**Kick-off: carrier robot for process boxes**

Electronics workshops still push stacks of process boxes between benches by hand. They want a low, battery-driven floor robot that finds its own way, carries a stack on its deck, and lifts and turns it at the station. We plan 300 a year, as a middle-priced product.

**Load**
- 300 kg, its centre up to 100 mm from the deck's middle and 300 mm above it.
- The usual load is four nesting boxes, each 480 x 285 x 62 mm, put on and taken off from above. They must not slide, and the robot must read their radio tags.

**Place of work**
- Dry, clean, static-sensitive rooms with people about. ISO 3691-4 applies.
- Floors rise or dip by up to 10 mm under any one wheel.
- Stations have legs 700 mm apart. Leave 50 mm free on each side.
- It must turn on the spot within a 1.05 m circle.
- Existing 48 V docks touch two contacts, one above the other, 24 mm apart and centred 106 mm above the floor.

**Performance**
- Loading surface no higher than 330 mm when lowered. Lift at least 50 mm within 5 s.
- Half a turn of the load within 3 s, with the robot standing still.
- At least 1.3 m/s loaded, and a stop from full speed within 1.2 m.
- Eight hours on a charge in mixed duty.
- No more than 160 kg without load.
- Battery and electronics must be serviceable without a pit or hoist.

**Making**
We have sheet-metal, welding, machining, coating and assembly shops. Regular suppliers cover castings, forgings, extrusions, gears, plastic and rubber mouldings, circuit boards, drives and standard parts.

The designer's answer:

**What the brief loads**

I size for 300 kg of load and the full 160 kg of robot, 460 kg in all. A sideways load matters more than a central one, because it falls on one suspension arm and one side of the lift. x runs lengthwise, y across, z up from the floor.

**1. Turn about the middle**

Two driven wheels stand on the centre line, 480 mm apart, with casters at the corners. The bumpers then sweep a 921 mm circle. One steered wheel in front of a fixed axle 300 mm behind the middle would sweep about 1.47 m, so it loses. The robot is 819 x 569 mm over its bumpers, which leaves 65 mm on each side between the station's legs.

**2. Keep six wheels on a poor floor**

A rigid frame would let a driven wheel hang over a dip. Sprung drive wheels fail differently. Stopping 460 kg at 1.35 m/s² with a friction of 0.5 needs 1.24 kN on the two wheels. Springs of that force would leave only 0.33 kN of the empty robot's 1.57 kN on its casters.

So the frame rests on three pivots:
- Each side has a rocker with the drive wheel 120 mm ahead of its pivot and a caster 190 mm behind. The wheel takes 61 % of the rocker's load, or 64 % with the caster trailing.
- A crosswise beam carries the front casters.

A 10 mm dip tilts a rocker by 1.8° (10/310) and the beam by 1.5° (10/380). Rubber buffers meet them at 3° and 2°, and steel stops at 4° and 3°.

The floor supports each rocker about 222 mm from the centreline. With the load 88 mm sideways and 47 mm aft, one rocker carries 300 x (347/840 + 88/444) + 160 x 300/840, or about 240 kg. Its wheel takes 1.5 kN at rest and about 1.6 kN while speeding up.

The wheel runs 60 mm outside the 15 mm S355 arm and twists it with 96 N m. The arm therefore deepens from 26 to 38 mm over the motor plate, and at 38 mm the twist gives about 44 MPa. Bending under the wheel's load adds 1.6 kN x 57 mm / 3610 mm³ = 25 MPa; S355 yields at 355 MPa. The drive's push and the welds' fatigue are still to be worked out. Each pivot pin runs in two 6004 bearings, 47 mm apart. Wheel and caster stand outside the pin and load a rocker's outer bearing with 1.3 kN + 106 N m/0.047 m = 3.6 kN, against 5 kN static.

**3. Drive and stop**

At 1 m/s² with 2 % rolling drag, each wheel needs (460 + 90) N / 2 x 0.08 m = 22 N m. A 400 W servo with a 16:1 right-angle gearbox gives 18 N m continuously and 45 N m at peak, which suits short ramps. The 160 mm wheel runs at 179 rpm, or 1.5 m/s.

Stopping at 1.35 m/s² takes 25 N m per wheel and 1.5²/(2 x 1.35) = 0.83 m.

**4. Lift without holding torque**

A scissor starting at 10° must be pushed with W/tan 10°, nearly 19 kN for 335 kg of load and lifting parts. Four ball screws would need linking around the drives, and would hang on a brake at both ends.

I use two lengthwise crankshafts and four rods instead. A 30 mm throw gives 60 mm of lift between two dead centres, so the load needs no motor torque at either end.
- **Torque:** 3.29 kN x 0.03 m = 99 N m at mid stroke, against 120 N m rated.
- **Drive:** a 400 W servo, a 50:1 gearbox, and an 18-tooth pinion between two 54-tooth gears. Half a crank turn takes 3 s.
- **Off-centre load:** 100 mm to one side, the gears push the pinion with 2.4 kN. A 6805 bearing beyond its teeth shares this with the gearbox.
- **Rods:** 150 mm between centres, with spherical bearings. One carries up to 2.0 kN while lifting, and 2.3 kN in a stop with the load raised. At mid stroke the rods lean 30 in 150 and push the frame sideways with about 0.67 kN.
- **Guides:** four 25 mm posts in 112 mm linear bushings take that push.

**5. Turn the load within 300 mm of height**

The lift plate starts at 249 mm and is 9 mm thick under the bearing. A 30 mm slewing bearing, an 8 mm aluminium deck and a 4 mm laminate mat bring the top to 300 mm.

A centre pivot with rollers would need a separate track against tipping. A four-point bearing takes the 294 N m tilt itself: 4 x 294/0.239 + 2.9 kN is about 8 kN, and about 10 kN in a stop, against 50 kN rated.

A deck of 780 x 520 mm, its corners rounded to 65 mm, would sweep 888 mm and strike a station's legs, 700 mm apart. Mine is a 600 mm disc cut to 520 mm across, so it turns 50 mm clear of them and still frees the battery when turned across.

A load that fills the deck, 100 mm off centre, has about 16 kg m². Reaching 90°/s in half a second needs 50 N m, and the 200 W drive gives 90 N m.

**6. Hold boxes that come from above**

Four stainless corner brackets leave 3 mm of play, so a slightly tilted box does not wedge, and flare outward to catch it. They stand about 91 mm high. The 60 mm lift therefore cannot set a stack down on a fixed stand, which the brief does not ask for. The tag reader stands on the stack's long side, clear of the middle of the finger grips, and is wired through a slip ring. At the short end it would reach 342 mm from the middle; here reader and brackets stay within 300 mm.

**7. See people on every side**

One front scanner would be blind in reverse. Two 270° safety scanners at opposite corners look along all four sides. But they look out above the 232 mm cover, and so over the 200 mm cylinder that ISO 3691-4 lays on the floor for a fallen person. That is a miss: their plane must drop below 200 mm before release, with the scanners further out at the corners and slots cut in shell and side frames. The raised cover under the deck and the front obstacle scanner still shade narrow strips close to the body, up to 76 mm wide. Bumper edges at the ends alone would leave 444 mm of each side unguarded, so the two edges run right round and meet under the side panels. Each start creeps at 0.03 m/s until wheels and corners have moved 100 mm. If edge and drives answer within 0.1 s, the robot stops 0.03 x 0.1 + 0.03²/(2 x 1.35) = 0.0033 m after a touch, a third of the edge's depth. Bumper edges, two stop buttons and a PL e safety controller back them up.

The gap under the lowered deck is 4 mm and no scanner sees into it. In the open, lift and turntable therefore run only while an arm's length around the robot is clear. Between a station's legs the same field guards both, less a taught window round each leg.

**8. Cables past moving parts**

Power runs mainly on the right and signals on the left. Most of what crosses runs along the cross walls or over a tray above the lift motor. The turn motor's two cables hang in a free U between the rear wall and a hanger on the lift plate, with a radius of at least 52 mm over the stroke. Nothing passes through the rockers' slots.

**Making 300 a year**

- **Frame, arms, lift plate:** laser-cut steel, welded. Castings would need patterns for shapes that flat plate gives. The pads under the bolted bearing seats, the bushing bores and the motor plates are machined after welding, since welding pulls them.
- **Pins, shafts, hubs:** turned C45, with ground journals on pins and shafts.
- **Gears:** hobbed 42CrMo4, hardened.
- **Covers and trays:** laser-cut 5052 aluminium. The shell is one rolled strip.
- **Moulds:** only for the tyre and the corner lens.
- **Bought:** gearmotors, casters, bearings, posts, slewing ring, battery, scanners, drivers and controllers.

**Assembly and service**

1. Weld, machine and coat the frame. Fit buffers and bushings.
2. Lower in the finished rockers and screw them from below.
3. Pin both crank gears in phase, lower in the lift drive, and tighten the pinion's outer seat last.
4. Put in the posts, lower the lifting frame, join the rods through the cross walls' windows, then tighten the posts.
5. Add front beam, trays, electronics, slewing ring and battery.
6. Fit the shell, plug in the harness from above, then fit two half covers and deck.

Each half cover comes off under the raised deck. Turned across, the deck reaches 260 mm from the middle. The battery starts at 263 mm and lifts straight out.

**Check against the brief**

- **300 kg load:** met by static calculation for lift, turntable and suspension; fatigue of the arms' welds is open. To be tested at the worst offset.
- **Boxes, tags:** 3 mm play met; tag reading to be tested.
- **Leg clearance:** met, 65 mm.
- **Turning circle:** met, 921 mm.
- **Loading height and lift:** met, 300 mm and 60 mm in about 3 s.
- **Half turn:** met, about 2.5 s with ramps, in the open and between a station's legs: deck, brackets and tag reader turn within a 600 mm circle (700 - 2 x 50), and so do the boxes with their 558 mm diagonal.
- **Speed:** met by calculation, 1.5 m/s.
- **Stop within 1.2 m:** 0.83 m straight. I estimate 1.05 m in a curve with the worst load and a friction of 0.5. Neither counts the response of scanners, controller and drives, for which 0.15 m, or 0.1 s, is left. Their times must be added up; if they need more, the top speed must come down towards 1.3 m/s. To be tested.
- **10 mm floor:** met, within the buffers.
- **Dock contacts:** met, 24 mm apart at 106 mm.
- **Eight hours:** to be tested. 48 V x 20 Ah x 0.9 / 8 h allows 108 W. Controls and scanners take about 41 W, so long loaded runs will shorten the shift. Full-speed travel takes 90 N x 1.5 m/s = 135 W, so the 67 W left last half the shift at most; more needs a larger, heavier pack, and its bay, full now, must grow with it.
- **Mass:** 122 kg nominal, but adding up the pieces gives about 139 kg with boxes. Below 160 kg either way; to be weighed.
- **Service:** the battery is reached from above, and so are the tray electronics once the deck's eight screws are out. The 10 kg battery needs no hoist.
- **Static control and ISO 3691-4:** the standard is missed until the scanners sit lower; the rest is to be tested. The casters' treads are antistatic, but the mat is plain laminate on a painted deck. It needs a dissipative grade and a bond to the frame, neither of them in the model yet.
- **Cost:** not costed.

Two limits of stability remain. I estimate that the front casters unload with 300 kg about 160 mm aft, or, without load, with some 70 kg on the deck's rear edge or 45 kg on the edge of the cover behind it. A person sitting there tips the frame back 4°, onto the rockers' stops and the rear casters, but not over, even with the casters' 28 mm trail turned inward: 100 kg x 118 mm is less than 122 kg x 282 mm. A switch on each rocker must then block every drive. That need is missed so far: I still have to work out where the switches can tell 4° from the 1.8° of a 10 mm dip, and how their leads reach the safety controller through a full harness. With the worst load raised, a rocker unloads at about 1.6 m/s² sideways, or at 1.0 m/s² during a stop, so curves are held to 0.3 m/s².

The model that follows still lacks the lower scanners, the dissipative, bonded mat, the rocker switches and a larger pack. The first three hold up its release; the pack waits for the shift test.

design.py (build123d, millimetres) builds the pieces and their assembly, and ends with product, the parts list, where each made piece names the folder of its shop programs. Its other words: bodies: what moves as one, the first standing still; joins: how the copies of a body hold; joints: a tree, each at 0 in the pose drawn; stops: copies that meet at the end of a range; loops: pins that close a linkage; couples: gears, screws, belts and cables; rolls: how it runs on the floor; cables: drawn only; order: each copy with the way it comes from, and how far; show: about six seconds of the product at work; along: threaded on before the wire is fixed; carries: the load of its use; yearly: how many are made in a year; spec: the ratings, loads, sizes and flows of such a product; drives: what moves each axis; tools: tool points with their payload. Part 1 of 4:

FILE: design.py
"""Latent lifting AMR, 300 kg: differential drive on three pivots, crank lift, turntable deck. The front is -x, the robot's left is -y."""
import math
import re
from functools import cache

from build123d import *


# ---- Shell
BODY_L, BODY_W, BODY_R = 800, 550, 90
SHELL_Z0, SHELL_Z1 = 56, 232
SHELL_T, TOP_T, TOP_EDGE, REBATE = 2, 5, 3, 3.5
COVER_GAP, COVER_SCREW, LUG = 0.6, (246, 40), (26, 24)  # the top lifts off in a left and a right half
PLAY, SEAM, GLIDE_D = 1.5, 0.2, 20  # between wall and frame, on each side; root gap of a butt weld
ARCH_FOOT, ARCH_TOP, ARCH_Z, ARCH_R = 268, 184, 113, 45
SHELL_SCREWS = [(260, 214), (260, 73), (286, 73)]  # x, z on each side, at both ends
END_SCREW, NOSE_SCREW = (160, 68), (-365, 115)  # y, z on each side of the front and the rear; x, y on each top
END_LUG, NOSE_LUG_T = (24, 80), 5  # width and top
PANEL_SCREWS = [(162, 100), (162, 70)]
PANEL_GAP, PANEL_T = 1, 3
CHEVRON_X, CHEVRON_Z, CHEVRON_PITCH, CHEVRON_W, CHEVRON_H, CHEVRON_RAKE = -64, 82, 50, 28, 40, 19
CHEVRON_LENS = (164, 50, 5)
SPEAKER_X, SPEAKER_Z, GRILLE_PITCH, GRILLE_RINGS, GRILLE_HOLE = -166, 152, 8, 4, 3.5
SPEAKER_D, SPEAKER_BOLTS = 66, 58
LAMP_Z, LAMP_H, LAMP_ANGLE = 114, 16, 76  # the angle lies between the centres of the slot's round ends
LENS_T, LENS_FLANGE, LAMP_BOARD, LAMP_BOARD_AT = 2, (132, 34), (86, 32), 70
LAMP_SCREWS, LAMP_PILOT = [(-28, -11), (28, 11)], 11
STOP_Y, STOP_Z, STOP_D, STOP_DEPTH = 145, 188, 60, 19  # 13 of room for the fingers round the head, whose crown stands 5 proud: more than its 4 of travel, less than the bumper
CUP_WALL, CUP_SPIGOT, CUP_PLAY = 3, 1, 0.2
BUTTON_HOLE, BUTTON_Y, BUTTON_Z = 22.3, (160, 125, -125, -160), 138  # IEC 60947-5-1 D22 cut-outs at the rear: main key, charging socket, reset, brake key
HATCH, HATCH_OPENING, HATCH_AT, HATCH_SCREW, CLINCH_HOLE = (84, 46), (56, 36), (143, 199), 35, 5.4  # at the rear, over the fuses
CHARGE_W, CHARGE_H, CHARGE_Z, CHARGE_T, CHARGE_SCREW_Y = 180, 56, 106, 20, 66
BAR_W, BAR_H, BAR_PITCH = 88, 18, 24
BUMPER_Z0, BUMPER_Z1, BUMPER_T = 30, 55, 10
RAIL_T, BUMPER_LEAD = 3, (-120, 44)
LIDAR_X, LIDAR_Y, LIDAR_D, LIDAR_TOP, LIDAR_CUTOUT = 335, 205, 50, 276, 88
LIDAR_Z, LIDAR_BASE, LIDAR_INSET, LIDAR_BOLTS = 190, (70, 35), 10, 50  # the base lies inward of the head, under the top
SCANNER_X, SCANNER_W, SCANNER_TOP, SCANNER_CUTOUT = -355, 56, 280, (66, 74)
SCANNER_GROOVES = (0, 17)
PEDESTAL_L, PEDESTAL_W, PEDESTAL_Z1 = 469, 452, 284
THIN, SKIRT_GAP, SKIRT_PLAY, SKIRT_GLIDE_D = 1.5, 4, 0.5, 9
ANTENNA_Y, ANTENNA_Z, ANTENNA = -140, 268, (150, 26, 18)
ANTENNA_SCREW, ANTENNA_LEAD = 60, -38

# ---- Deck and load
DECK_D, DECK_W, DECK_TOP = 600, 520, 300
DECK_T, MAT_T = 8, 4
MAT_SCREWS = [(sx * x, sy * y) for x, y in ((140, 240), (282, 50)) for sx in (-1, 1) for sy in (-1, 1)] + [(0, -242), (0, 242), (-60, 0), (60, 0)]
BOX_L, BOX_W, BOX_H, BOX_FOOT, BOX_WALL, BOXES = 480, 285, 62, 5, 22, 4
BRACKET_W, BRACKET_H, BRACKET_T, BRACKET_FOOT, BRACKET_CUT, FLARE, FLARE_ANGLE = 45, 68, 2, 29, 16, 28, 35
BRACKET_HOLE, BOX_PLAY = (25, 23), 3
READER_X, READER_Y, READER, READER_BOLTS = 90, -188, (60, 80, 64), 50
LEAD_X, LEAD_Y = 186, -186  # where the reader's lead enters the deck
GROOVE_W, GROOVE_DEPTH, ACCESS_HOLE, PLUG_R = 5, 4.5, 19, 28

# ---- Frame
CLEARANCE, FLOOR_T, WALL_T, SIDE_T = 25, 8, 6, 5
PAD, FIXTURE = 1, (200, 240)  # seats are milled so deep after welding; M8 holes for lifting eyes, the mill's table and the assembly stand
WALL_X, WALL_HALF, WALL_WINDOW, WALL_WINDOW_Z = 226, 137, (176, 82), 94
CABLE_WAY, CABLE_WAY_Z, LINER = (100, 33, 8), 189, (10, 1.5)
SIDE_HALF, SIDE_TOP, SIDE_WINDOW = 300, 224, (220, 175)
RIB_Y, RIB_H = 131, 40
SHELF_Z, SHELF_T, SHELF_X, SHELF_NOTCH, SHELF_PAD_X = 215, 10, 164, (217, 82), 221
NOSE_HALF = 90
TRAY_Z, TRAY_T, TRAY_R, TRAY_HALF, TAB_TOP, TAB_SCREW_Z = 168, 4, 5, 115, 203, 193
FRONT_TAB, FRONT_TAB_SCREWS = (55, 110), (68, 97)
SIDE_TRAY_Z, TRAY_Y, TRAY_SCREW_Y, TRAY_SLOT = 178, 141, (151, 225), 9  # the side trays lie on the cross walls and run on into a corner bay
BAY_X, BAY_Y, BAY_CORNER = 364, 118, 48
CABLE_TRAY, CABLE_TRAY_Z, CABLE_TRAY_PITCH = (156, 244), 140, 60
TIE_SLOT, TIE_PITCH, TIE_EDGE = (10, 4), 30, 8
BRACKET_SCREW_X, BRACKET_SCREW_Z = (262, 286), 164

# ---- Running gear
WHEEL_D, WHEEL_W, TRACK, HUB_D, HUB_WEB = 160, 45, 480, 136, 10
WHEEL_PILOT, WHEEL_BOLTS = 50, 80
DRIVE_Y, DRIVE_BOX, DRIVE_NECK, DRIVE_SHAFT, DRIVE_BOLTS, DRIVE_DOWEL_Y = 174, (84, 72, 76), 30, 46, (60, 50), -12
AXIS_Z, PIVOT_X, ROCKER_Y, BEAM_X = 100, 120, 180, -300  # a drive wheel takes 64 % of its rocker's load
ROCK, HARD_STOP, HEEL_ARM = 3, 4, 65  # degrees to the rockers' rubber buffers, and on to their steel stops
BEAM_SOFT, BEAM_HEEL, HEEL_W = 2, 105, 16  # the beam meets its buffers at 2 degrees, and the floor plate at ROCK
ARM_T, PLATE_T = 15, 10
ARM_TIP, ARM_NECK, KNEE_X, THROAT_X, THROAT_R = 26, 38, 75, 57, 10  # a rocker arm deepens over its motor plate, as the wheel twists it; the throat is the inside corner behind that plate
BUFFER_ARM, BUFFER_D, BUFFER_H = 35, 20, 30
CASTER_X, CASTER_OFFSET, CASTER_H, CASTER_D, TRAIL, CASTER_WELL = 310, 10, 100, 75, 28, 146
CASTER_TOP, CASTER_TOP_T, CASTER_BOLTS, ARM_END, TONGUE = (84, 84), 6, (64, 64), 43, 26
BORE, BEARING_D, BEARING_W = 20, 42, 12  # 6004-2RS
SEAT_W, SEAT_T, SEAT_SHOULDER, SEAT_BOLTS, SEAT_PAD = 56, 15, 36, 36, (66, 20)
SPACER_D, SPACER_L, SPACER_BORE, PIN_COLLAR = 25, 10, 20.25, (32, 6)
PRESS, PIN_PRESS, EYE_PRESS = 0.012, 0.04, 0.025  # 20 and 25 m5, 25 s5, 22 P7
SLIDING, END_FLOAT = 0.015, 0.15  # 37, 40 and 42 H7; each outer ring floats so far from its shoulder
DOWEL, DOWEL_TIGHT, DOWEL_FREE = 6, 5.98, 6.1  # ISO 2338 m6: pressed into the plate, free in what stands on it

# ---- Lift and turntable
MODULE, BACKLASH = 2, 0.08
LIFT_PINION, CRANK_GEAR, TURN_PINION, RING_TEETH = 18, 54, 25, 150
THROW, ROD_L, ROD_T, ROD_EYE, CRANK_T, CRANK_HUB = 30, 150, 8, 36, 20, 42
EYE_BORE, EYE_D, EYE_W, RACE_W = 12, 22, 10, 7  # GE12 spherical plain bearing
LIP_D, LIP_T = 19, 0.8
PIN_SHANK, PIN_THREAD, PIN_SOCKET = 20, 16, 5  # ISO 7379, 12 x 20: the shoulder enters a 12 H7 counterbore and stays 1 off its floor
EYE_SPACER_D, EYE_SPACER_NOSE, EYE_SPACER_L, EYE_SPACER_BORE = 21, 15, 6, 12.1
JOURNAL, JOURNAL_SHOULDER, OUTBOARD_D, OUTBOARD_W, OUTBOARD_SHOULDER, OUTBOARD_SEAT = 25, (28, 2), 37, 7, 34, 44  # 6805-2RS beyond the lift pinion's teeth
TIMING_R, TIMING_D = 30, 6.1  # for assembly, 6 mm pins through both gears and the bulkhead hold the cranks in phase
BEARING_X, BULKHEAD_BOLTS, BULKHEAD_DOWEL = 84, (36, 86), 61
KEY, KEY_L, KEY_DEPTH, KEY_TOP = 6, 14, 3.5, 12.8  # DIN 6885 B on a 20 shaft: square ends, so that the whole length bears
CLIP_D, CLIP_T, CLIP_GROOVE, CLIP_WELL = 19, 1.2, 1.3, (30, 3.5)  # DIN 471 on a 20 shaft
FLANGE, PILOT, FLANGE_BOLTS, OUTPUT_D, COLLAR = 60, 50, 70, 14, 10  # 60 mm planetary gearbox
GEARBOX_L, MOTOR_400_L, MOTOR_200_L, PINION_HUB = 88, 124, 104, 30
LIFT_Z, LIFT_T, LIFT_PLATE = 249, 10, (436, 276)
POST_X, POST_Y, POST_D, POST_L, POST_SEAT, POST_FLOAT = 192, 110, 25, 203, 3, 0.5
BUSH_D, BUSH_L, BUSH_FLANGE, BUSH_BOLTS = 40, 112, (50, 8), 36  # LMK25LUU
RING_ID, RACE_D, RING_H, RING_STEP, INNER_BOLTS, OUTER_BOLTS = 180, 239, 25, 5, 210, 266
RING_SEAT = (142, 242)
SKIRT_W, SKIRT_Z0, SKIRT_SCREW_Y = 319, 222, 70
HANGER_X, HANGER_Y, HANGER_Z, TIE_HOLE = (161, 214), -70, 146, 7  # the turn motor's two cables are tied on the faces of a hanger under the lift plate
HANGER_T, HANGER_KNEE, HANGER_STEP = 3, 197, 25
LOOP_X, LOOP_Y, LOOP_Z, LOOP_LOW = 210, (60, 69), (148, 154), (59, 49)  # they hang from it in a U and rise to the rear cross wall; y of each there, z of the ties on wall and hanger, z of each bottom
SENSOR_Z, SENSOR_L, SENSOR_GAP, ZERO_R, FLAG_T, FLAG_BOLTS = (56, 101), 35, 2, 60, 4, 40
SLIP_BOLTS, SLIP_SPACER, SLIP_FLANGE, SLIP_L, ROTOR, SLEEVE = 35, 20, 2.5, 26, (7.8, 9.6), (7, 10, 8)  # 22 mm capsule slip ring

# ---- Electrics
BATTERY, BATTERY_X, BATTERY_WINDOW = (130, 212, 190), 328, (90, 130, 15)
BATTERY_NOTCH, BATTERY_FOOT, BATTERY_STEP = 20, 5, (40, 34)  # a foot at the bottom of each corner's notch; the sockets lie in a step of the top
UNIT_Y, EAR, EAR_T = 218, 8, 3
DRIVER, DRIVER_X = (74, 92, 28), (-155, -60, 35, 130)
CONTROLLER, CONTROLLER_X = (170, 92, 36), 107
SWITCH, SWITCH_AT = (60, 56, 26), (-146, -202)
SAFETY, SAFETY_AT = (100, 64, 40), (-276, -206)
BOARD, BOARD_X, BOARD_T, BOARD_BOLTS, STANDOFF_L = (112, 92), -46, 1.6, (102, 82), 10
SOCKETS = {"wheel drivers": (-27, 39), "deck drivers": (3, 39), "main contactor": (23, 39), "precharge": (38, 39),
           "supply": (-47, 27), "charging coil": (-35, 27), "switch": (-24, 27), "safety inputs": (-5.5, 27), "safety outputs": (18, 27), "controller": (41, 27),
           "front stop": (-45, 16), "front scanner": (-28, 16), "front bumper": (-13, 16), "main key": (-1, 16), "rear bumper": (11, 16), "rear scanner": (27, 16), "rear stop": (45, 16),
           "front left lamp": (-48, 6), "front right lamp": (-38, 6), "left strip": (-20, 6), "right strip": (-8, 6), "rear right lamp": (6, 6), "reset": (18, 6), "brake release": (33, 6), "rear left lamp": (48, 6),
           "charger pilot": (25, -2), "pack": (43, -3)}  # JST headers on the safety board
LAMP_SOCKET = (0, 10)  # JST PH, on the lamp board's back
CONVERTER, CONVERTER_AT = (96, 66, 32), (-318, -72)
CONTACTOR, CONTACTOR_AT = (44, 40, 40), [(292, 234), (-290, 60)]  # main, charging
FUSE, FUSE_AT = (50, 30, 41), (347, 153)
BUS, BUS_AT = (60, 30, 30), (219, 248)

# ---- Sizes that follow
FLOOR_Z = CLEARANCE + FLOOR_T
FRAME_X, FRAME_Y, FRAME_R = (v - SHELL_T - PLAY for v in (BODY_L / 2, BODY_W / 2, BODY_R))
SIDE_IN, WALL_OUT = FRAME_Y - SIDE_T, WALL_X + WALL_T
NOSE_X = -BODY_L / 2 - 2 + CHARGE_T
TRAY_TOP, SIDE_TRAY_TOP = TRAY_Z + TRAY_T, SIDE_TRAY_Z + TRAY_T
AXLE_Z, SEAT_H = WHEEL_D / 2, AXIS_Z - FLOOR_Z + PAD
WHEEL_Y = (TRACK - WHEEL_W) / 2
DRIVE_TOP = AXLE_Z + DRIVE_BOX[2] / 2
CASTER_Y = ROCKER_Y + CASTER_OFFSET
BELLY_Z, BEAM_BELLY_Z = (FLOOR_Z + BUFFER_H + round((BUFFER_ARM + BUFFER_D / 2) * math.tan(math.radians(a)), 1) for a in (ROCK, BEAM_SOFT))
HEEL_Z, BEAM_HEEL_Z = (FLOOR_Z + round(arm * math.tan(math.radians(a)), 1) for arm, a in ((HEEL_ARM, HARD_STOP), (BEAM_HEEL, ROCK)))
SLOT_Z = BELLY_Z - round((WALL_OUT - PIVOT_X) * math.tan(math.radians(HARD_STOP)), 1)
SHAFT_Y = MODULE * (LIFT_PINION + CRANK_GEAR) / 2
CRANK_X = BEARING_X + BEARING_W + SPACER_L
ROD_X = CRANK_X + CRANK_T
EYE_X = ROD_X + EYE_SPACER_L + EYE_W / 2
PIN_Z = AXIS_Z - THROW
TURN_X = MODULE * (TURN_PINION + RING_TEETH) / 2
LIFT_TOP = LIFT_Z + LIFT_T
RING_Z = LIFT_TOP - PAD
DECK_Z = DECK_TOP - MAT_T - DECK_T
TOP_Z = SHELL_Z1 - TOP_T
SKIRT_L = LIFT_PLATE[0] + 2 * (SKIRT_PLAY + THIN)
GROOVE_ANGLE, GROOVE_L = math.degrees(math.atan2(LEAD_Y, LEAD_X)), math.hypot(LEAD_X, LEAD_Y)

PITCH = {3: 0.5, 4: 0.7, 5: 0.8, 6: 1, 8: 1.25, 10: 1.5, 12: 1}  # M12 is fine, for proximity switches
CORE = {3: 2.5, 4: 3.3, 5: 4.2, 6: 5, 8: 6.8, 10: 8.5, 12: 11}
FREE = {3: 3.4, 4: 4.5, 5: 5.5, 6: 6.6, 8: 9, 10: 11}
SINK = 2.24  # ISO 10642 head, times the thread
BOTH = (-1, 1)
X, Y, Z = Vector(1, 0, 0), Vector(0, 1, 0), Vector(0, 0, 1)
UP, DOWN = (Align.CENTER, Align.CENTER, Align.MIN), (Align.CENTER, Align.CENTER, Align.MAX)


# ---------------------------------------------------------------- patterns, places and features
def corners(length, width):
    return [(sx * length / 2, sy * width / 2) for sx in BOTH for sy in BOTH]


def circle_of(diameter, count, start=0):
    turns = [math.radians(start + 360 * k / count) for k in range(count)]
    return [(diameter / 2 * math.cos(a), diameter / 2 * math.sin(a)) for a in turns]


def mirrored(points):
    """The points and their mirror images in the sketch's y axis."""
    return [(s * u, v) for s in BOTH for u, v in points]


def symmetric(half):
    """A closed outline from its right half, which is listed from the bottom up."""
    return half + [(-u, v, *radius) for u, v, *radius in reversed(half)]


def shifted(points, by):
    return [(u + by[0], v + by[1]) for u, v in points]


def facing(point, way, across=None):
    """A place whose z axis points along way. If way is level, its y axis is up unless across gives its x axis."""
    way = Vector(way)
    return Plane(point, x_dir=across or (X if abs(way.Z) > 0.9 else Z.cross(way)), z_dir=way).location


def lengthwise(y, thickness):
    """Stands a plate that is drawn in (x, z) upright, with its middle at y."""
    return facing((0, y + thickness / 2, 0), -Y)


def crosswise(x, thickness):
    """Stands a plate that is drawn in (y, z) upright, with its middle at x."""
    return facing((x - thickness / 2, 0, 0), X)


def on(place, points, height=0):
    return [place * Pos(u, v, height) for u, v in points]


def holes(points, diameter):
    with Locations(*points):
        Circle(diameter / 2, mode=Mode.SUBTRACT)


def windows(points, width, height, radius):
    with Locations(*points):
        RectangleRounded(width, height, radius, mode=Mode.SUBTRACT)


def bores(places, diameter, depth):
    with Locations(*places):
        Cylinder(diameter / 2, depth, align=DOWN, mode=Mode.SUBTRACT)


def blind_threads(places, size, depth):
    bores(places, size, depth)
    bores(places, CORE[size], depth + 3 * PITCH[size])


def countersinks(places, size, depth):
    with Locations(*places):
        CounterSinkHole(FREE[size] / 2, SINK * size / 2, depth, 90)


def outline(points, radius):
    """A polygon with rounded corners; a third number at a corner is its own radius."""
    with BuildSketch() as face:
        with BuildLine():
            Polyline(*[p[:2] for p in points], close=True)
        make_face()
        for u, v, *own in points:
            if r := (own[0] if own else radius):
                fillet(face.vertices().sort_by_distance((u, v, 0))[0], r)
    return face.sketch if face.face().normal_at().Z > 0 else Sketch([-face.face()])


def folded(points, thickness, radius):
    """The section of a sheet whose middle runs through the points, bent to an inside radius."""
    with BuildSketch() as section:
        with BuildLine():
            FilletPolyline(*points, radius=radius + thickness / 2)
        trace(line_width=thickness)
    return section.sketch


def band(length, width, radius, thickness):
    """The section of a strip that is bent round a rounded rectangle; the sizes are outside."""
    with BuildSketch() as section:
        RectangleRounded(length, width, radius)
        RectangleRounded(length - 2 * thickness, width - 2 * thickness, radius - thickness, mode=Mode.SUBTRACT)
    return section.sketch


def gear_outline(teeth):
    """Involute teeth of 20 degrees, with one on the x axis."""
    pitch = MODULE * teeth / 2
    base, tip, root = pitch * math.cos(math.radians(20)), pitch + MODULE, pitch - 1.25 * MODULE
    involute = lambda r: math.tan(a := math.acos(min(base / r, 1))) - a
    half = lambda r: (math.pi * MODULE / 2 - BACKLASH) / (2 * pitch) + involute(pitch) - involute(r)
    polar = lambda r, a: Vector(r * math.cos(a), r * math.sin(a))
    start, step, edges = max(base, root + 0.3 * MODULE), 2 * math.pi / teeth, []
    foot, radii = half(start) + 0.22 * MODULE / root, (start, (2 * start + 3 * tip) / 5 - 0.3 * MODULE, tip)
    for a in (k * step for k in range(teeth)):
        for s in BOTH:
            edges.append(Edge.make_three_point_arc(*(polar(r, a + s * half(r)) for r in radii)))
            edges.append(Edge.make_tangent_arc(polar(start, a + s * half(start)), -polar(1, a + s * half(start)), polar(root, a + s * foot)))
        edges.append(Edge.make_three_point_arc(*(polar(tip, a + s * half(tip)) for s in (-1, 0, 1))))
        edges.append(Edge.make_three_point_arc(*(polar(root, a + b) for b in (foot, step / 2, step - foot))))
    face = Face(Wire.combine(edges)[0])
    return face if face.normal_at().Z > 0 else -face


def keyway(width, top, length):
    Box(top, width, length, align=(Align.MIN, Align.CENTER, Align.MIN), mode=Mode.SUBTRACT)


def turned(points):
    """A half section, given as (radius, z), stood upright to be revolved about the z axis."""
    return Plane.XZ * outline(points, 0)


def ears(size):
    return [(s * (size[0] + EAR) / 2, 0) for s in BOTH]


PIVOTS = [(Vector(PIVOT_X, -ROCKER_Y, AXIS_Z), Y), (Vector(PIVOT_X, ROCKER_Y, AXIS_Z), Y), (Vector(BEAM_X, 0, AXIS_Z), X)]
PIVOT_SEATS = [facing(at + axis * s * (ARM_T / 2 + SPACER_L), axis * s) for at, axis in PIVOTS for s in BOTH]
SHAFT_SEATS = [facing((e * BEARING_X, s * SHAFT_Y, AXIS_Z), X * e) for s in BOTH for e in BOTH]
SEATS = PIVOT_SEATS + SHAFT_SEATS[1::2]
PINION_SEAT = facing((-ROD_X - JOURNAL_SHOULDER[1], 0, AXIS_Z), -X)
BULKHEAD_AT = facing((-BEARING_X, 0, AXIS_Z), -X)
SEAT_FEET, BULKHEAD_FEET = [s * SEAT_BOLTS / 2 for s in BOTH], [s * u for s in BOTH for u in BULKHEAD_BOLTS]
BULKHEAD_DOWELS = [s * BULKHEAD_DOWEL for s in BOTH]


def under(place, offsets):
    """Where holes in the foot of a seat meet the floor plate."""
    return [tuple((place * Pos(u, 0, SEAT_T / 2)).position)[:2] for u in offsets]


PAD_RUN = (SEAT_PAD[0] - SEAT_PAD[1]) / 2
SEAT_PADS = [under(seat, (-PAD_RUN, PAD_RUN)) for seat in (*SEATS, PINION_SEAT)] + [under(BULKHEAD_AT, (-SHAFT_Y - PAD_RUN, SHAFT_Y + PAD_RUN))]
FIXTURE_HOLES = corners(2 * FIXTURE[0], 2 * FIXTURE[1])
FOOT_SCREWS = [p for seat in (*SEATS, PINION_SEAT) for p in under(seat, SEAT_FEET)] + under(BULKHEAD_AT, BULKHEAD_FEET)
FOOT_DOWELS = [p for seat in (*SEATS, PINION_SEAT) for p in under(seat, [0])] + under(BULKHEAD_AT, BULKHEAD_DOWELS)
BUFFERS = [tuple(at + Z.cross(axis) * s * BUFFER_ARM)[:2] for at, axis in PIVOTS for s in BOTH]
CASTERS = [(x, s * CASTER_Y) for x in (CASTER_X, -CASTER_X) for s in BOTH]
BATTERY_FEET = corners(BATTERY[0] - BATTERY_NOTCH, BATTERY[1] - BATTERY_NOTCH)
BATTERY_SCREWS = shifted(BATTERY_FEET, (BATTERY_X, 0))
POSTS = corners(2 * POST_X, 2 * POST_Y)
FLANGE_HOLES, SLIP_SCREWS = circle_of(FLANGE_BOLTS, 4, 45), circle_of(SLIP_BOLTS, 3, 30)
COVER_SCREWS = [(e * COVER_SCREW[0], s * COVER_SCREW[1]) for s in BOTH for e in BOTH]
NOSE_SCREWS = [(NOSE_SCREW[0], s * NOSE_SCREW[1]) for s in BOTH]
END_SEATS = [facing((e * FRAME_X, s * END_SCREW[0], END_SCREW[1]), X * e) for e in BOTH for s in BOTH]
TRAY_SCREWS = [(e * (WALL_X + WALL_OUT - COVER_SCREW[0]), s * y) for s in BOTH for e in BOTH for y in TRAY_SCREW_Y]
BUSH_SCREWS = [p for post in POSTS[2:] for p in shifted(corners(BUSH_BOLTS, BUSH_BOLTS), post)]
DRIVE_DOWELS = mirrored([(DRIVE_BOLTS[0] / 2, DRIVE_DOWEL_Y)])
CABLE_TRAY_SCREWS = [(-BEARING_X - SEAT_T / 2, k * CABLE_TRAY_PITCH) for k in (-1, 0, 1)]
BRACKETS = [Pos(sx * (BOX_L / 2 + BOX_PLAY), sy * (BOX_W / 2 + BOX_PLAY), DECK_TOP) * Rot(0, 0, a) for sx, sy, a in ((-1, -1, 0), (1, -1, 90), (1, 1, 180), (-1, 1, 270))]
BRACKET_HOLES = [(BRACKET_HOLE[0], -BRACKET_HOLE[1]), (-BRACKET_HOLE[1], BRACKET_HOLE[0])]
BRACKET_SCREWS = [tuple(p.position)[:2] for place in BRACKETS for p in on(place, BRACKET_HOLES)]
READER_SCREWS = [(READER_X + s * READER_BOLTS / 2, READER_Y) for s in BOTH]
FLAG_SCREWS = [(0, ZERO_R + s * FLAG_BOLTS / 2) for s in BOTH]
LAMPS = [facing((sx * (BODY_L / 2 - BODY_R), sy * (BODY_W / 2 - BODY_R), LAMP_Z), Vector(sx, sy, 0).normalized()) for sx in BOTH for sy in BOTH]
STOPS = [facing((e * BODY_L / 2, -e * STOP_Y, STOP_Z), X * e) for e in BOTH]
BUTTONS = [facing((BODY_L / 2, y, BUTTON_Z), X) for y in BUTTON_Y]
HATCH_PLACE, HATCH_SCREWS = facing((BODY_L / 2, *HATCH_AT), X), mirrored([(HATCH_SCREW, 0)])


# ---------------------------------------------------------------- frame
def floor_outline():
    wheel, nose, tail = WHEEL_D / 2 + 4, DRIVE_BOX[0] / 2 + 6, -DRIVE_BOX[0] / 2 - DRIVE_NECK - MOTOR_400_L - 8
    inner, outer = (DRIVE_Y + s * (DRIVE_BOX[1] / 2 + 1) for s in BOTH)
    drive_bay = [(-wheel, BODY_W, 0), (-wheel, outer), (tail, outer), (tail, inner), (nose, inner, 4), (nose, outer), (wheel, outer), (wheel, BODY_W, 0)]  # wheel and gearmotor come out downward
    with BuildSketch() as face:
        RectangleRounded(2 * FRAME_X, 2 * FRAME_Y, FRAME_R)
        for s in BOTH:
            add(outline([(u, s * v, *radius) for u, v, *radius in drive_bay], 10), mode=Mode.SUBTRACT)
        holes(CASTERS, CASTER_WELL)
        windows([(0, 0)], 110, 70, 15)  # air for the lift motor
        windows([(BATTERY_X, 0)], *BATTERY_WINDOW)  # locates the battery
    return face.sketch


def make_floor_plate():
    with BuildPart() as part:
        with BuildSketch():
            add(floor_outline())
            holes(FOOT_DOWELS, DOWEL_TIGHT)
            holes(BUFFERS + BATTERY_SCREWS, 6)
            holes(FIXTURE_HOLES, 8)
        extrude(amount=FLOOR_T)
        with BuildSketch(Plane.XY.offset(FLOOR_T)):  # all bearing seats stand in one milled plane
            for a, b in SEAT_PADS:
                SlotCenterPoint((Vector(a) + Vector(b)) / 2, b, SEAT_PAD[1])
        extrude(amount=-PAD, mode=Mode.SUBTRACT)
        countersinks([facing((x, y, 0), -Z) for x, y in FOOT_SCREWS], 8, FLOOR_T)
    return part.part


def make_cross_wall():
    """The foot of each slot is the rocker's stop when its wheel rises."""
    slot = ARM_T / 2 + 6.5
    with BuildPart() as part:
        with BuildSketch():
            add(outline(symmetric([(SIDE_IN, FLOOR_Z, 0), (SIDE_IN, SIDE_TRAY_Z, 0), (ROCKER_Y + slot, SIDE_TRAY_Z), (ROCKER_Y + slot, SLOT_Z), (ROCKER_Y - slot, SLOT_Z),
                                   (ROCKER_Y - slot, SIDE_TRAY_Z), (WALL_HALF, SIDE_TRAY_Z), (WALL_HALF, TOP_Z - 1)]), 3))
            windows([(0, CABLE_WAY_Z)], *CABLE_WAY)
            windows([(0, WALL_WINDOW_Z)], *WALL_WINDOW, 12)  # a driver reaches the crank pins through it
            windows(mirrored([(231, 112)]), 40, 100, 12)
            holes(mirrored([(y, TAB_SCREW_Z) for y in FRONT_TAB_SCREWS]), 5)
            holes([(LOOP_Y[0] - TIE_HOLE, LOOP_Z[0]), (LOOP_Y[1] + TIE_HOLE, LOOP_Z[0])], TIE_HOLE)
            holes([(-POST_Y, z) for z in SENSOR_Z], 12)
        extrude(amount=WALL_T)
    return part.part


def lug(width, reach, tip, thread, thickness):
    """A tab with a tapped hole at the origin. It is welded on by its edge at x = -reach."""
    with BuildPart() as part:
        with BuildSketch():
            add(outline([(-reach, -width / 2, 0), (tip, -width / 2), (tip, width / 2), (-reach, width / 2, 0)], 6))
            holes([(0, 0)], thread)
        extrude(amount=thickness)
    return part.part


def make_cover_lug():
    (length, width), reach = LUG, COVER_SCREW[0] - WALL_OUT
    return lug(width, reach, length - reach, 5, WALL_T)


def make_end_lug():
    return lug(END_LUG[0], END_SCREW[1] - FLOOR_Z, END_LUG[1] - END_SCREW[1], 4, WALL_T)


def make_nose_lug():
    return lug(LUG[1], BODY_L / 2 - SHELL_T + NOSE_SCREW[0], LUG[1] / 2, 5, NOSE_LUG_T)


def make_side_frame():
    half, top = SIDE_WINDOW[0] / 2, SIDE_WINDOW[1]
    with BuildPart() as part:
        with BuildSketch():
            add(outline([(-SIDE_HALF, FLOOR_Z, 0), (-half, FLOOR_Z, 0), (-half, top, 25), (half, top, 25), (half, FLOOR_Z, 0), (SIDE_HALF, FLOOR_Z, 0), (SIDE_HALF, SIDE_TOP), (-SIDE_HALF, SIDE_TOP)], 8))
            holes(mirrored([(SPEAKER_X, SPEAKER_Z)]), SPEAKER_D)
            windows(mirrored([(268, 116)]), 36, 54, 10)
            holes(mirrored(SHELL_SCREWS + shifted(corners(SPEAKER_BOLTS, SPEAKER_BOLTS), (SPEAKER_X, SPEAKER_Z))), 4)
            holes(mirrored([(x, BRACKET_SCREW_Z) for x in BRACKET_SCREW_X]), 4)
            holes(mirrored(PANEL_SCREWS), 5)
        extrude(amount=SIDE_T)
    return part.part


def make_long_rib():
    with BuildPart() as part:
        with BuildSketch():
            Rectangle(2 * WALL_X, RIB_H, align=(Align.CENTER, Align.MIN))
            holes(mirrored([(WALL_X, 0)]), 16)  # clears the cross wall's bead
        extrude(amount=WALL_T)
    return part.part


def shelf_outline():
    (notch_x, notch_y), half = SHELF_NOTCH, WALL_HALF
    return outline([(WALL_X, -half, 0), (WALL_X, half, 0), (SHELF_X, half), (SHELF_X, notch_y), (notch_x, notch_y), (notch_x, -notch_y), (SHELF_X, -notch_y), (SHELF_X, -half)], 5)


def make_guide_shelf():
    """Both shelves are faced and bored for the bushings in one set-up of the welded frame."""
    with BuildPart() as part:
        extrude(shelf_outline(), SHELF_T)
        with Locations((SHELF_PAD_X, 0, SHELF_T)):
            Box(WALL_X, BODY_W, PAD, align=(Align.MAX, Align.CENTER, Align.MAX), mode=Mode.SUBTRACT)
        with Locations(*on(Pos(), POSTS[2:], SHELF_T - PAD)):
            CounterSinkHole((BUSH_D + SLIDING) / 2, BUSH_D / 2 + 0.5, SHELF_T, 90)
        bores(on(Pos(), BUSH_SCREWS, SHELF_T - PAD), 5, SHELF_T)
    return part.part


def make_nose_plate():
    with BuildPart() as part:
        with BuildSketch():
            add(outline(symmetric([(NOSE_HALF, FLOOR_Z, 0), (NOSE_HALF, CHARGE_Z + 30), (NOSE_HALF - 30, TRAY_Z)]), 5))
            windows([(0, CHARGE_Z)], 80, 44, 8)
            holes(mirrored([(CHARGE_SCREW_Y, CHARGE_Z)]), 5)
        extrude(amount=WALL_T)
    return part.part


def end_band(inside, thickness):
    """The section of a strip round the front half of the frame, that far outside the floor plate."""
    out = inside + thickness
    with BuildSketch() as section:
        add(band(2 * (FRAME_X + out), 2 * (FRAME_Y + out), FRAME_R + out, thickness))
        Rectangle(BODY_L, BODY_L, align=(Align.MIN, Align.CENTER), mode=Mode.SUBTRACT)
    return section.sketch


def make_bumper_rail():
    with BuildPart() as part:
        extrude(end_band(0, RAIL_T), BUMPER_Z1 - CLEARANCE)
        bores([facing((-FRAME_X - RAIL_T, BUMPER_LEAD[0], BUMPER_LEAD[1] - CLEARANCE), -X)], 8, RAIL_T)
    return part.part


# ---------------------------------------------------------------- running gear
def foot_holes(screws, dowels):
    places = lambda offsets: [facing((u, -SEAT_H, SEAT_T / 2), -Y) for u in offsets]
    blind_threads(places(screws), 8, 15)
    with Locations(*places(dowels)):
        CounterSinkHole(DOWEL_FREE / 2, DOWEL_FREE / 2 + 1, 11, 90)


def bearing_pockets(points, diameter=BEARING_D, width=BEARING_W, shoulder=SEAT_SHOULDER):
    places = [facing((u, v, 0), -Z) for u, v in points]
    bores(places, shoulder, SEAT_T)
    bores(places, diameter + SLIDING, width + END_FLOAT)
    with Locations(*places):
        Cone(diameter / 2 - 0.5, diameter / 2 + 0.5, 1, align=DOWN, mode=Mode.SUBTRACT)


def seat_outline(stock=0):
    with BuildSketch() as face:
        Rectangle(SEAT_W, SEAT_H + stock, align=(Align.CENTER, Align.MAX))
        Circle(SEAT_W / 2)
    return face.sketch


def make_bearing_seat():
    with BuildPart() as part:
        extrude(seat_outline(), SEAT_T)
        bearing_pockets([(0, 0)])
        foot_holes(SEAT_FEET, [0])
    return part.part


def pivot_bore(place):
    with Locations(place):
        CounterSinkHole(SPACER_D / 2, SPACER_D / 2 + 0.5, ARM_T, 90)


def make_rocker_arm():
    """Its heel meets the floor plate when the wheel drops; the frame then stands on the rear caster."""
    nose, deck, end, pad, heel = DRIVE_BOX[0] / 2, DRIVE_TOP + PLATE_T, CASTER_X - ARM_END, BUFFER_ARM + BUFFER_D / 2 + 3, PIVOT_X - HEEL_ARM
    low, high = CASTER_H - 8, CASTER_H + 24
    with BuildPart() as part:
        with BuildSketch():
            add(outline([(6 - nose, deck, 0), (THROAT_X, deck, THROAT_R), (heel - 4, HEEL_Z, 4), (heel - 4 + HEEL_W, HEEL_Z, 4), (PIVOT_X - pad - 1, BELLY_Z, 3), (WALL_OUT + 4, BELLY_Z, 3), (end - TONGUE / 2, low, 8), (end, low, 2), (end, high, 3),
                         (PIVOT_X + 20, high + 4, 25), (KNEE_X, deck + ARM_NECK, 25), (nose, deck + ARM_NECK, 25), (6 - nose, deck + ARM_TIP, 3)], 0))
        extrude(amount=ARM_T)
        pivot_bore(facing((PIVOT_X, AXIS_Z, 0), -Z))
    return part.part


def make_front_beam():
    """If the frame heels, the beam's inner heel meets the floor plate, and the outer caster takes the roll."""
    end, toe = CASTER_Y - ARM_END, BEAM_HEEL + 3
    with BuildPart() as part:
        with BuildSketch():
            add(outline(symmetric([(toe - 2 * HEEL_W, BEAM_BELLY_Z, 10), (toe - HEEL_W, BEAM_HEEL_Z), (toe, BEAM_HEEL_Z), (end - TONGUE - 2, CASTER_H - 8), (end, CASTER_H - 8, 2), (end, CASTER_H + 24), (25, CASTER_H + 30, 30)]), 3))
        extrude(amount=ARM_T)
        pivot_bore(Pos(0, AXIS_Z, ARM_T))
    return part.part


def make_motor_plate():
    with BuildPart() as part:
        with BuildSketch():
            RectangleRounded(DRIVE_BOX[0], DRIVE_BOX[1], 6)
            holes(corners(*DRIVE_BOLTS), 8)
            holes(DRIVE_DOWELS, DOWEL_TIGHT)
        extrude(amount=PLATE_T)
    return part.part


def make_caster_plate():
    (length, width), slot = CASTER_TOP, ARM_T / 2 + 0.2
    tip = -ARM_END - TONGUE
    with BuildPart() as part:
        with BuildSketch():
            add(outline([(length / 2, -width / 2), (length / 2, width / 2), (-length / 2, width / 2), (tip, slot + 14 - CASTER_OFFSET, 4), (tip, slot - CASTER_OFFSET, 0), (-ARM_END, slot - CASTER_OFFSET, 0),
                         (-ARM_END, -slot - CASTER_OFFSET, 0), (tip, -slot - CASTER_OFFSET, 0), (tip, -slot - 14 - CASTER_OFFSET, 4), (-length / 2, -width / 2)], 10))
            holes(corners(*CASTER_BOLTS), 8)
        extrude(amount=PLATE_T)
    return part.part


PIN_SHOULDER = ARM_T / 2 + SPACER_L
PIN_END = PIN_SHOULDER + BEARING_W


def make_pivot_pin():
    """It is pressed into its arm up to the collar."""
    journal, body, (collar, wide) = (BORE + PRESS) / 2, (SPACER_D + PIN_PRESS) / 2, PIN_COLLAR
    half = [(body, PIN_SHOULDER - 0.5), (body - 0.5, PIN_SHOULDER), (journal, PIN_SHOULDER), (journal, PIN_END - 1), (journal - 1, PIN_END), (0, PIN_END)]
    stop = [(body, ARM_T / 2), (collar / 2, ARM_T / 2), (collar / 2, ARM_T / 2 + wide), (body, ARM_T / 2 + wide)]
    with BuildPart() as part:
        revolve(turned([(r, -z) for r, z in reversed(half)] + stop + half), Axis.Z)
    return part.part


def spacer_ring(outside, bore, length, bevel=0.3):
    with BuildPart() as part:
        Cylinder(outside / 2, length, align=UP)
        Hole(bore / 2)
        for end, size in ((0, 0.3), (-1, bevel)):
            chamfer(part.edges().filter_by(GeomType.CIRCLE).group_by(Axis.Z)[end].sort_by(SortBy.RADIUS)[-1], size)
    return part.part


def make_spacer():
    return spacer_ring(SPACER_D, SPACER_BORE, SPACER_L)


EYE_SPACER_BEVEL = (EYE_SPACER_D - EYE_SPACER_NOSE) / 2


def make_eye_spacer():
    """The shoulder screw clamps ball and spacer at 35 N m (17 kN). The foot then lifts at 60 N m; the rod, with the rated load off centre, gives 20."""
    return spacer_ring(EYE_SPACER_D, EYE_SPACER_BORE, EYE_SPACER_L, EYE_SPACER_BEVEL)


HUB_POCKET = HUB_D - 14


def make_wheel_hub():
    pilot, rim, pocket = WHEEL_PILOT / 2, HUB_D / 2, HUB_POCKET / 2
    with BuildPart() as part:
        revolve(turned([(pilot + 1, 0), (rim, 0), (rim, WHEEL_W), (pocket + 1, WHEEL_W), (pocket, WHEEL_W - 1), (pocket, HUB_WEB, 1), (pilot, HUB_WEB), (pilot, 1)]), Axis.Z)
        bores(on(Pos(), circle_of(WHEEL_BOLTS, 8), HUB_WEB), FREE[5], HUB_WEB)
    return part.part


def make_tyre():
    with BuildPart() as part:
        revolve(turned([(HUB_D / 2, 0), (WHEEL_D / 2, 1, 3), (WHEEL_D / 2, WHEEL_W - 1, 3), (HUB_D / 2, WHEEL_W)]), Axis.Z)
    return part.part


# ---------------------------------------------------------------- lift and turntable
def bulkhead_outline(stock=0):
    half = SHAFT_Y + SEAT_W / 2
    return outline(symmetric([(half, -SEAT_H - stock, 0), (half, CABLE_TRAY_Z - AXIS_Z, 24)]), 0)


def make_lift_bulkhead():
    with BuildPart() as part:
        with BuildSketch():
            add(bulkhead_outline())
            holes([(0, 0)], PILOT)
            holes(FLANGE_HOLES, FREE[5])
            holes(mirrored([(SHAFT_Y, TIMING_R)]), TIMING_D)
        extrude(amount=SEAT_T)
        bearing_pockets(mirrored([(SHAFT_Y, 0)]))
        with Locations(facing((0, 0, 0), -Z)):
            Cone(PILOT / 2 - 0.5, PILOT / 2 + 0.5, 1, align=DOWN, mode=Mode.SUBTRACT)
        foot_holes(BULKHEAD_FEET, BULKHEAD_DOWELS)
        blind_threads([facing((y, CABLE_TRAY_Z - AXIS_Z, SEAT_T / 2), Y) for x, y in CABLE_TRAY_SCREWS], 5, 8)
    return part.part


def pinion_seat_outline(stock=0):
    """Its head is narrow, to let the rods' eyes pass."""
    with BuildSketch() as face:
        with BuildLine():
            head = CenterArc((0, 0), OUTBOARD_SEAT / 2, 0, 180)
            Polyline(head @ 1, *[(s * SEAT_W / 2, v) for s in BOTH for v in (SEAT_T - SEAT_H, -SEAT_H - stock)[::-s]], head @ 0)
        make_face()
    return face.sketch


def make_pinion_seat():
    """With the rated load 100 to one side the pinion is pushed with 2.4 kN: this bearing takes 1.7, the gearbox 0.7."""
    with BuildPart() as part:
        extrude(pinion_seat_outline(), SEAT_T)
        bearing_pockets([(0, 0)], OUTBOARD_D, OUTBOARD_W, OUTBOARD_SHOULDER)
        foot_holes(SEAT_FEET, [0])
    return part.part


SHAFT_END, KEY_X, CLIP_X = ROD_X - 0.5, CRANK_X + 0.5 + KEY_L / 2, ROD_X - CLIP_WELL[1] + 0.1


def make_crankshaft():
    journal, body = (BORE + PRESS) / 2, SPACER_D / 2
    half = [(body, BEARING_X), (journal, BEARING_X), (journal, SHAFT_END - 1), (journal - 1, SHAFT_END), (0, SHAFT_END)]
    with BuildPart() as part:
        revolve(turned([(r, -z) for r, z in reversed(half)] + half), Axis.Z)
        with BuildSketch(Plane.YZ.offset(BORE / 2 - KEY_DEPTH)):
            with Locations(*[(0, e * KEY_X) for e in BOTH]):
                SlotCenterToCenter(KEY_L, KEY, rotation=90)
        extrude(amount=KEY, mode=Mode.SUBTRACT)
        with BuildSketch(Plane.XY.offset(-CLIP_X)):  # groove for the gear's circlip
            Circle(body)
            holes([(0, 0)], CLIP_D)
        extrude(amount=-CLIP_GROOVE, mode=Mode.SUBTRACT)
    return part.part


def pin_sockets(points, thickness):
    """For the shoulder screws: an M10 through, and a counterbore with a lead-in in the top face."""
    places = on(Pos(), points, thickness)
    bores(places, 10, thickness)
    with Locations(*places):
        CounterSinkHole(EYE_BORE / 2, EYE_BORE / 2 + 0.5, PIN_SOCKET, 90)


CRANK_PIN, RIB_PINS = [(-THROW, 0)], mirrored([(SHAFT_Y, PIN_Z + ROD_L)])


def crank_holes():
    with Locations(facing((0, 0, 0), -Z)):
        CounterSinkHole(BORE / 2, BORE / 2 + 0.5, CRANK_T, 90)
    keyway(KEY, KEY_TOP, CRANK_T)
    pin_sockets(CRANK_PIN, CRANK_T)


def make_crank_gear():
    with BuildPart() as part:
        extrude(gear_outline(CRANK_GEAR), CRANK_T)
        crank_holes()
        bores([Pos(0, 0, CRANK_T)], *CLIP_WELL)
        bores([Pos(TIMING_R, 0, CRANK_T)], TIMING_D, CRANK_T)
    return part.part


def make_crank():
    with BuildPart() as part:
        with BuildSketch():
            with BuildLine():
                hub, tip = CRANK_HUB / 2, 11
                lean = math.degrees(math.asin((hub - tip) / THROW))
                small = CenterArc((-THROW, 0), tip, 90 + lean, 180 - 2 * lean)
                big = ThreePointArc(*(X.rotate(Axis.Z, k * (90 + lean)) * hub for k in (-1, 0, 1)))
                Line(big @ 1, small @ 0)
                Line(small @ 1, big @ 0)
            make_face()
        extrude(amount=CRANK_T)
        crank_holes()
        bores([facing((CRANK_HUB / 2 + 1, 0, CRANK_T / 2), X, Z)], 4, CRANK_HUB / 2 - KEY_TOP + 2)
    return part.part


ROD_EYES = [(0, 0), (0, ROD_L)]


def make_rod():
    """A lip on the crank's side keeps each eye on its bearing."""
    with BuildPart() as part:
        with BuildSketch() as shape:
            Rectangle(18, ROD_L, align=(Align.CENTER, Align.MIN))
            with Locations(*ROD_EYES):
                Circle(ROD_EYE / 2)
            fillet([v for v in shape.vertices() if abs(abs(v.X) - 9) < 0.01], 20)
            holes(ROD_EYES, LIP_D)
        extrude(amount=ROD_T)
        bores(on(Pos(), ROD_EYES, ROD_T), EYE_D - EYE_PRESS, ROD_T - LIP_T)
        with Locations(*on(Pos(), ROD_EYES, ROD_T)):
            Cone(EYE_D / 2 - 0.5, EYE_D / 2 + 0.5, 1, align=DOWN, mode=Mode.SUBTRACT)
    return part.part


PINION_KEY, PINION_KEY_TOP = 5, 9.3  # DIN 6885 on a 14 shaft
LIFT_PINION_HUB, LIFT_PINION_W, TURN_PINION_HUB, TURN_PINION_W = CRANK_X - BEARING_X - COLLAR, CRANK_T, 9, 18


JOURNAL_L = JOURNAL_SHOULDER[1] + OUTBOARD_W + 1


def pinion(teeth, hub, width, journal=0):
    top, (shoulder, high), seat = hub + width, JOURNAL_SHOULDER, (JOURNAL + PRESS) / 2
    with BuildPart() as part:
        Cylinder(PINION_HUB / 2, hub, align=UP)
        extrude(Pos(0, 0, hub) * gear_outline(teeth), width)
        if journal:
            revolve(Pos(0, 0, top) * turned([(0, 0), (shoulder / 2, 0), (shoulder / 2, high), (seat, high), (seat, journal - 1), (seat - 1, journal), (0, journal)]), Axis.Z)
        with Locations(facing((0, 0, 0), -Z)):
            CounterSinkHole(OUTPUT_D / 2, OUTPUT_D / 2 + 0.5, top + journal, 90)
        keyway(PINION_KEY, PINION_KEY_TOP, top + journal)
        bores([facing((PINION_HUB / 2, 0, hub / 2), X)], 4, PINION_HUB / 2 - PINION_KEY_TOP + 1)
    return part.part


def make_lift_pinion():
    return pinion(LIFT_PINION, LIFT_PINION_HUB, LIFT_PINION_W, JOURNAL_L)


def make_turn_pinion():
    return pinion(TURN_PINION, TURN_PINION_HUB, TURN_PINION_W)


RING_SCREWS, RING_DOWELS = circle_of(INNER_BOLTS, 8, 22.5), circle_of(INNER_BOLTS, 2, 90)
SKIRT_SCREWS = [(e, s * SKIRT_SCREW_Y) for e in BOTH for s in BOTH]
SKIRT_SEATS = [facing((e * LIFT_PLATE[0] / 2, y, LIFT_Z + LIFT_T / 2), X * e) for e, y in SKIRT_SCREWS]


def lift_plate_outline():
    with BuildSketch() as spokes:
        Circle(RING_ID / 2 - 4)
        Rectangle(50, RING_ID, mode=Mode.SUBTRACT)
        fillet(spokes.vertices(), 10)
    with BuildSketch() as face:
        RectangleRounded(*LIFT_PLATE, 10)
        add(spokes.sketch, mode=Mode.SUBTRACT)
        windows([(-176, 0)], 48, 110, 12)
        holes([(0, 0)], 23)
        holes(POSTS, FREE[10])
    return face.sketch

def make_lift_plate():
    with BuildPart() as part:
        with BuildSketch():
            add(lift_plate_outline())
            holes([(TURN_X, 0)], PILOT)
            holes(shifted(FLANGE_HOLES, (TURN_X, 0)), FREE[5])
            holes(RING_SCREWS, 8)
            holes(RING_DOWELS, DOWEL_TIGHT)
            holes(SLIP_SCREWS, 4)
            holes([(0, ZERO_R)], 12)
        extrude(amount=LIFT_T)
        with BuildSketch(Plane.XY.offset(LIFT_T)):  # the slewing ring's seat
            Circle(RING_SEAT[1] / 2)
            holes([(0, 0)], RING_SEAT[0])
        extrude(amount=-PAD, mode=Mode.SUBTRACT)
        bores([facing((x, y, 0), -Z) for x, y in POSTS], POST_D + 2 * POST_FLOAT, POST_SEAT)  # each post is screwed tight where its bushing holds it
        blind_threads([facing((e * LIFT_PLATE[0] / 2, y, LIFT_T / 2), X * e) for e, y in SKIRT_SCREWS], 4, 9)
    return part.part


def rib_outline():
    eye = PIN_Z + ROD_L
    return outline([(-SHAFT_Y - 26, LIFT_Z, 0), *[(s * (SHAFT_Y + u), z, r) for s in BOTH for u, z, r in ((16, eye - 15, 10), (-16, eye - 15, 10), (-32, LIFT_Z - 16, 10))[::-s]], (SHAFT_Y + 26, LIFT_Z, 0)], 0)


def make_lift_rib():
    with BuildPart() as part:
        extrude(rib_outline(), ARM_T)
        pin_sockets(RIB_PINS, ARM_T)
    return part.part


def make_cable_hanger():
    """It is joggled inward at the top, to let a driver reach the rod's pin."""
    (near, far), root = HANGER_X, HANGER_Y + HANGER_STEP
    section = folded([(HANGER_Y, HANGER_Z), (HANGER_Y, HANGER_KNEE), (root, HANGER_KNEE + HANGER_STEP), (root, LIFT_Z)], HANGER_T, HANGER_T)
    with BuildPart() as part:
        extrude(Plane.YZ.offset(near) * section, far - near, dir=X)
        fillet(part.edges().filter_by(Axis.Y).group_by(Axis.Z)[0], 3)
        bores([facing((x, HANGER_Y + HANGER_T / 2, LOOP_Z[1]), Y) for x in (near + 2 * TIE_HOLE, far - 2 * TIE_HOLE)], TIE_HOLE, HANGER_T)
    return part.part


def make_skirt_half():
    with BuildPart() as part:
        extrude(band(SKIRT_L, SKIRT_W, 2 + THIN, THIN), PEDESTAL_Z1 - SKIRT_Z0)
        split(bisect_by=Plane.YZ, keep=Keep.BOTTOM)
        bores([facing((-SKIRT_L / 2, s * SKIRT_SCREW_Y, LIFT_Z + LIFT_T / 2 - SKIRT_Z0), -X) for s in BOTH], FREE[4], THIN)
    return part.part


def make_zero_flag():
    with BuildPart() as part:
        with BuildSketch():
            SlotOverall(FLAG_BOLTS + 16, 16, rotation=90)
            holes(shifted(FLAG_SCREWS, (0, -ZERO_R)), FREE[5])
        extrude(amount=FLAG_T)
    return part.part


# ---------------------------------------------------------------- trays and brackets
TAB_ROOT = TRAY_T + TRAY_R + 1
HALF_TURN, FLIP = Rot(0, 0, 180), Rot(180, 0, 0)
DRIVERS = [Pos(x, UNIT_Y, SIDE_TRAY_TOP) for x in DRIVER_X]
CONTROLLER_PLACE, SWITCH_PLACE, SAFETY_PLACE = (Pos(*at, SIDE_TRAY_TOP) * HALF_TURN for at in ((CONTROLLER_X, -UNIT_Y), SWITCH_AT, SAFETY_AT))
FUSE_PLACE, BUS_PLACE, CONVERTER_PLACE = Pos(*FUSE_AT, SIDE_TRAY_TOP) * Rot(0, 0, -90), Pos(*BUS_AT, SIDE_TRAY_TOP), Pos(*CONVERTER_AT, TRAY_TOP)
CONTACTORS = [Pos(*CONTACTOR_AT[0], SIDE_TRAY_TOP), Pos(*CONTACTOR_AT[1], TRAY_TOP) * HALF_TURN]
RIGHT_UNITS = [*[(place, DRIVER) for place in DRIVERS], (BUS_PLACE, BUS), (CONTACTORS[0], CONTACTOR), (FUSE_PLACE, FUSE)]
LEFT_UNITS = [(CONTROLLER_PLACE, CONTROLLER), (SWITCH_PLACE, SWITCH), (SAFETY_PLACE, SAFETY)]
FRONT_UNITS = [(CONVERTER_PLACE, CONVERTER), (CONTACTORS[1], CONTACTOR)]
BOARD_SCREWS = shifted(corners(*BOARD_BOLTS), (BOARD_X, -UNIT_Y))
SCANNER_SCREWS = [(SCANNER_X + 10, s * 18) for s in BOTH]


def tab(wall, inward, span, screws):
    """A tray's tab, bent up against the wall at x; the tray lies on its inward side."""
    middle = wall + inward * TRAY_T / 2
    section = folded([(wall + inward * TAB_ROOT, TRAY_T / 2), (middle, TRAY_T / 2), (middle, TAB_TOP - TRAY_Z)], TRAY_T, TRAY_R)
    extrude(Plane.XZ.offset(-min(span)) * section, max(span) - min(span), dir=Y)
    bores([facing((wall, y, TAB_SCREW_Z - TRAY_Z), X * -inward) for y in screws], FREE[5], TRAY_T)


def unit_screws(units):
    return [tuple(p.position)[:2] for place, size in units for p in on(place, ears(size))]


def side_tray(side, units, standoffs=(), notch=None):
    end, outer = WALL_OUT + 2, SIDE_IN - 2
    shape = [(-end, TRAY_Y), (end + 6, TRAY_Y), (end + 6, BAY_Y), (BAY_X, BAY_Y), (BAY_X, outer - BAY_CORNER), (BAY_X - BAY_CORNER, outer), (-end, outer)]
    with BuildPart() as part:
        with BuildSketch():
            add(outline([(side * u, side * v) for u, v in shape], 4))
            with Locations((0, side * (TRAY_Y + TIE_EDGE))), GridLocations(TIE_PITCH, 1, 13, 1):
                SlotOverall(*TIE_SLOT, mode=Mode.SUBTRACT)
            with Locations((side * (end + 5 * TIE_EDGE), side * (BAY_Y + TIE_EDGE))), GridLocations(TIE_PITCH, 1, 2, 1):
                SlotOverall(*TIE_SLOT, mode=Mode.SUBTRACT)
            with Locations(*[(x, y) for x, y in TRAY_SCREWS if side * y > 0]):
                SlotOverall(TRAY_SLOT, FREE[6], mode=Mode.SUBTRACT)
            holes(unit_screws(units), 4)
            if standoffs:
                holes(standoffs, 4.2)
            if notch:
                windows([(SPEAKER_X, side * outer)], *notch, 6)
        extrude(amount=TRAY_T)
    return part.part


def make_driver_tray():
    return side_tray(1, RIGHT_UNITS)


def make_control_tray():
    return side_tray(-1, LEFT_UNITS, BOARD_SCREWS, (74, 60))


def make_front_tray():
    front, back = NOSE_X - 3, -WALL_OUT - TAB_ROOT
    with BuildPart() as part:
        with BuildSketch():
            add(outline([(front, -TRAY_HALF), (back, -TRAY_HALF), (back, TRAY_HALF), (front, TRAY_HALF)], 3))
            holes(unit_screws(FRONT_UNITS), 4)
            holes(SCANNER_SCREWS, FREE[4])
            windows([(-352, 70)], 32, 56, 10)  # cable way
        extrude(amount=TRAY_T)
        for s in BOTH:
            tab(-WALL_OUT, -1, [s * y for y in FRONT_TAB], [s * y for y in FRONT_TAB_SCREWS])
    return part.part


def make_cable_tray():
    length, width = CABLE_TRAY
    with BuildPart() as part:
        with BuildSketch():
            with Locations((length / 2 - BEARING_X - SEAT_T, 0)):
                RectangleRounded(length, width, 6)
                with GridLocations(TIE_PITCH, width - 2 * TIE_EDGE, 5, 2):
                    SlotOverall(*TIE_SLOT, mode=Mode.SUBTRACT)
                with Locations((10, 0)), GridLocations(TIE_PITCH, TIE_PITCH, 4, 6):
                    SlotOverall(*TIE_SLOT, rotation=90, mode=Mode.SUBTRACT)
            holes(CABLE_TRAY_SCREWS, FREE[5])
        extrude(amount=TRAY_T)
    return part.part


LIDAR_AT = Pos(-LIDAR_X, LIDAR_Y, LIDAR_Z) * Rot(0, 0, 45)
LIDAR_FEET = mirrored([(LIDAR_BOLTS / 2, -LIDAR_INSET)])
LIDAR_SCREWS = [tuple(p.position)[:2] for p in on(LIDAR_AT, LIDAR_FEET)]
ANGLE_T = 4


def make_scanner_bracket():
    near, far, root = 12 - BRACKET_SCREW_X[0], -12 - BRACKET_SCREW_X[1], SIDE_IN - 2 * ANGLE_T - 6
    (x, y, _), half = (LIDAR_AT * Pos(0, -LIDAR_INSET)).position, LIDAR_BOLTS - 4
    with BuildPart() as part:
        section = folded([(root, -ANGLE_T / 2), (SIDE_IN - ANGLE_T / 2, -ANGLE_T / 2), (SIDE_IN - ANGLE_T / 2, BRACKET_SCREW_Z - 10 - LIDAR_Z)], ANGLE_T, ANGLE_T)
        extrude(Plane.YZ.offset(far) * section, near - far, dir=X)
        with BuildSketch():
            add(outline([(near, root, 0), (far, root, 0), (x, y + half), (x - half, y), (x, y - half), (near, root - 14)], 6))
            holes(LIDAR_SCREWS, FREE[4])
        extrude(amount=-ANGLE_T)
        bores([facing((-x, SIDE_IN, BRACKET_SCREW_Z - LIDAR_Z), Y) for x in BRACKET_SCREW_X], FREE[4], ANGLE_T)
    return part.part


def circuit_board(size, screws):
    with BuildPart() as part:
        with BuildSketch():
            Rectangle(*size)
            holes(screws, 3.2)
        extrude(amount=BOARD_T)
    return part.part


def make_safety_board():
    return circuit_board(BOARD, corners(*BOARD_BOLTS))


def make_lamp_board():
    return circuit_board(LAMP_BOARD, LAMP_SCREWS)
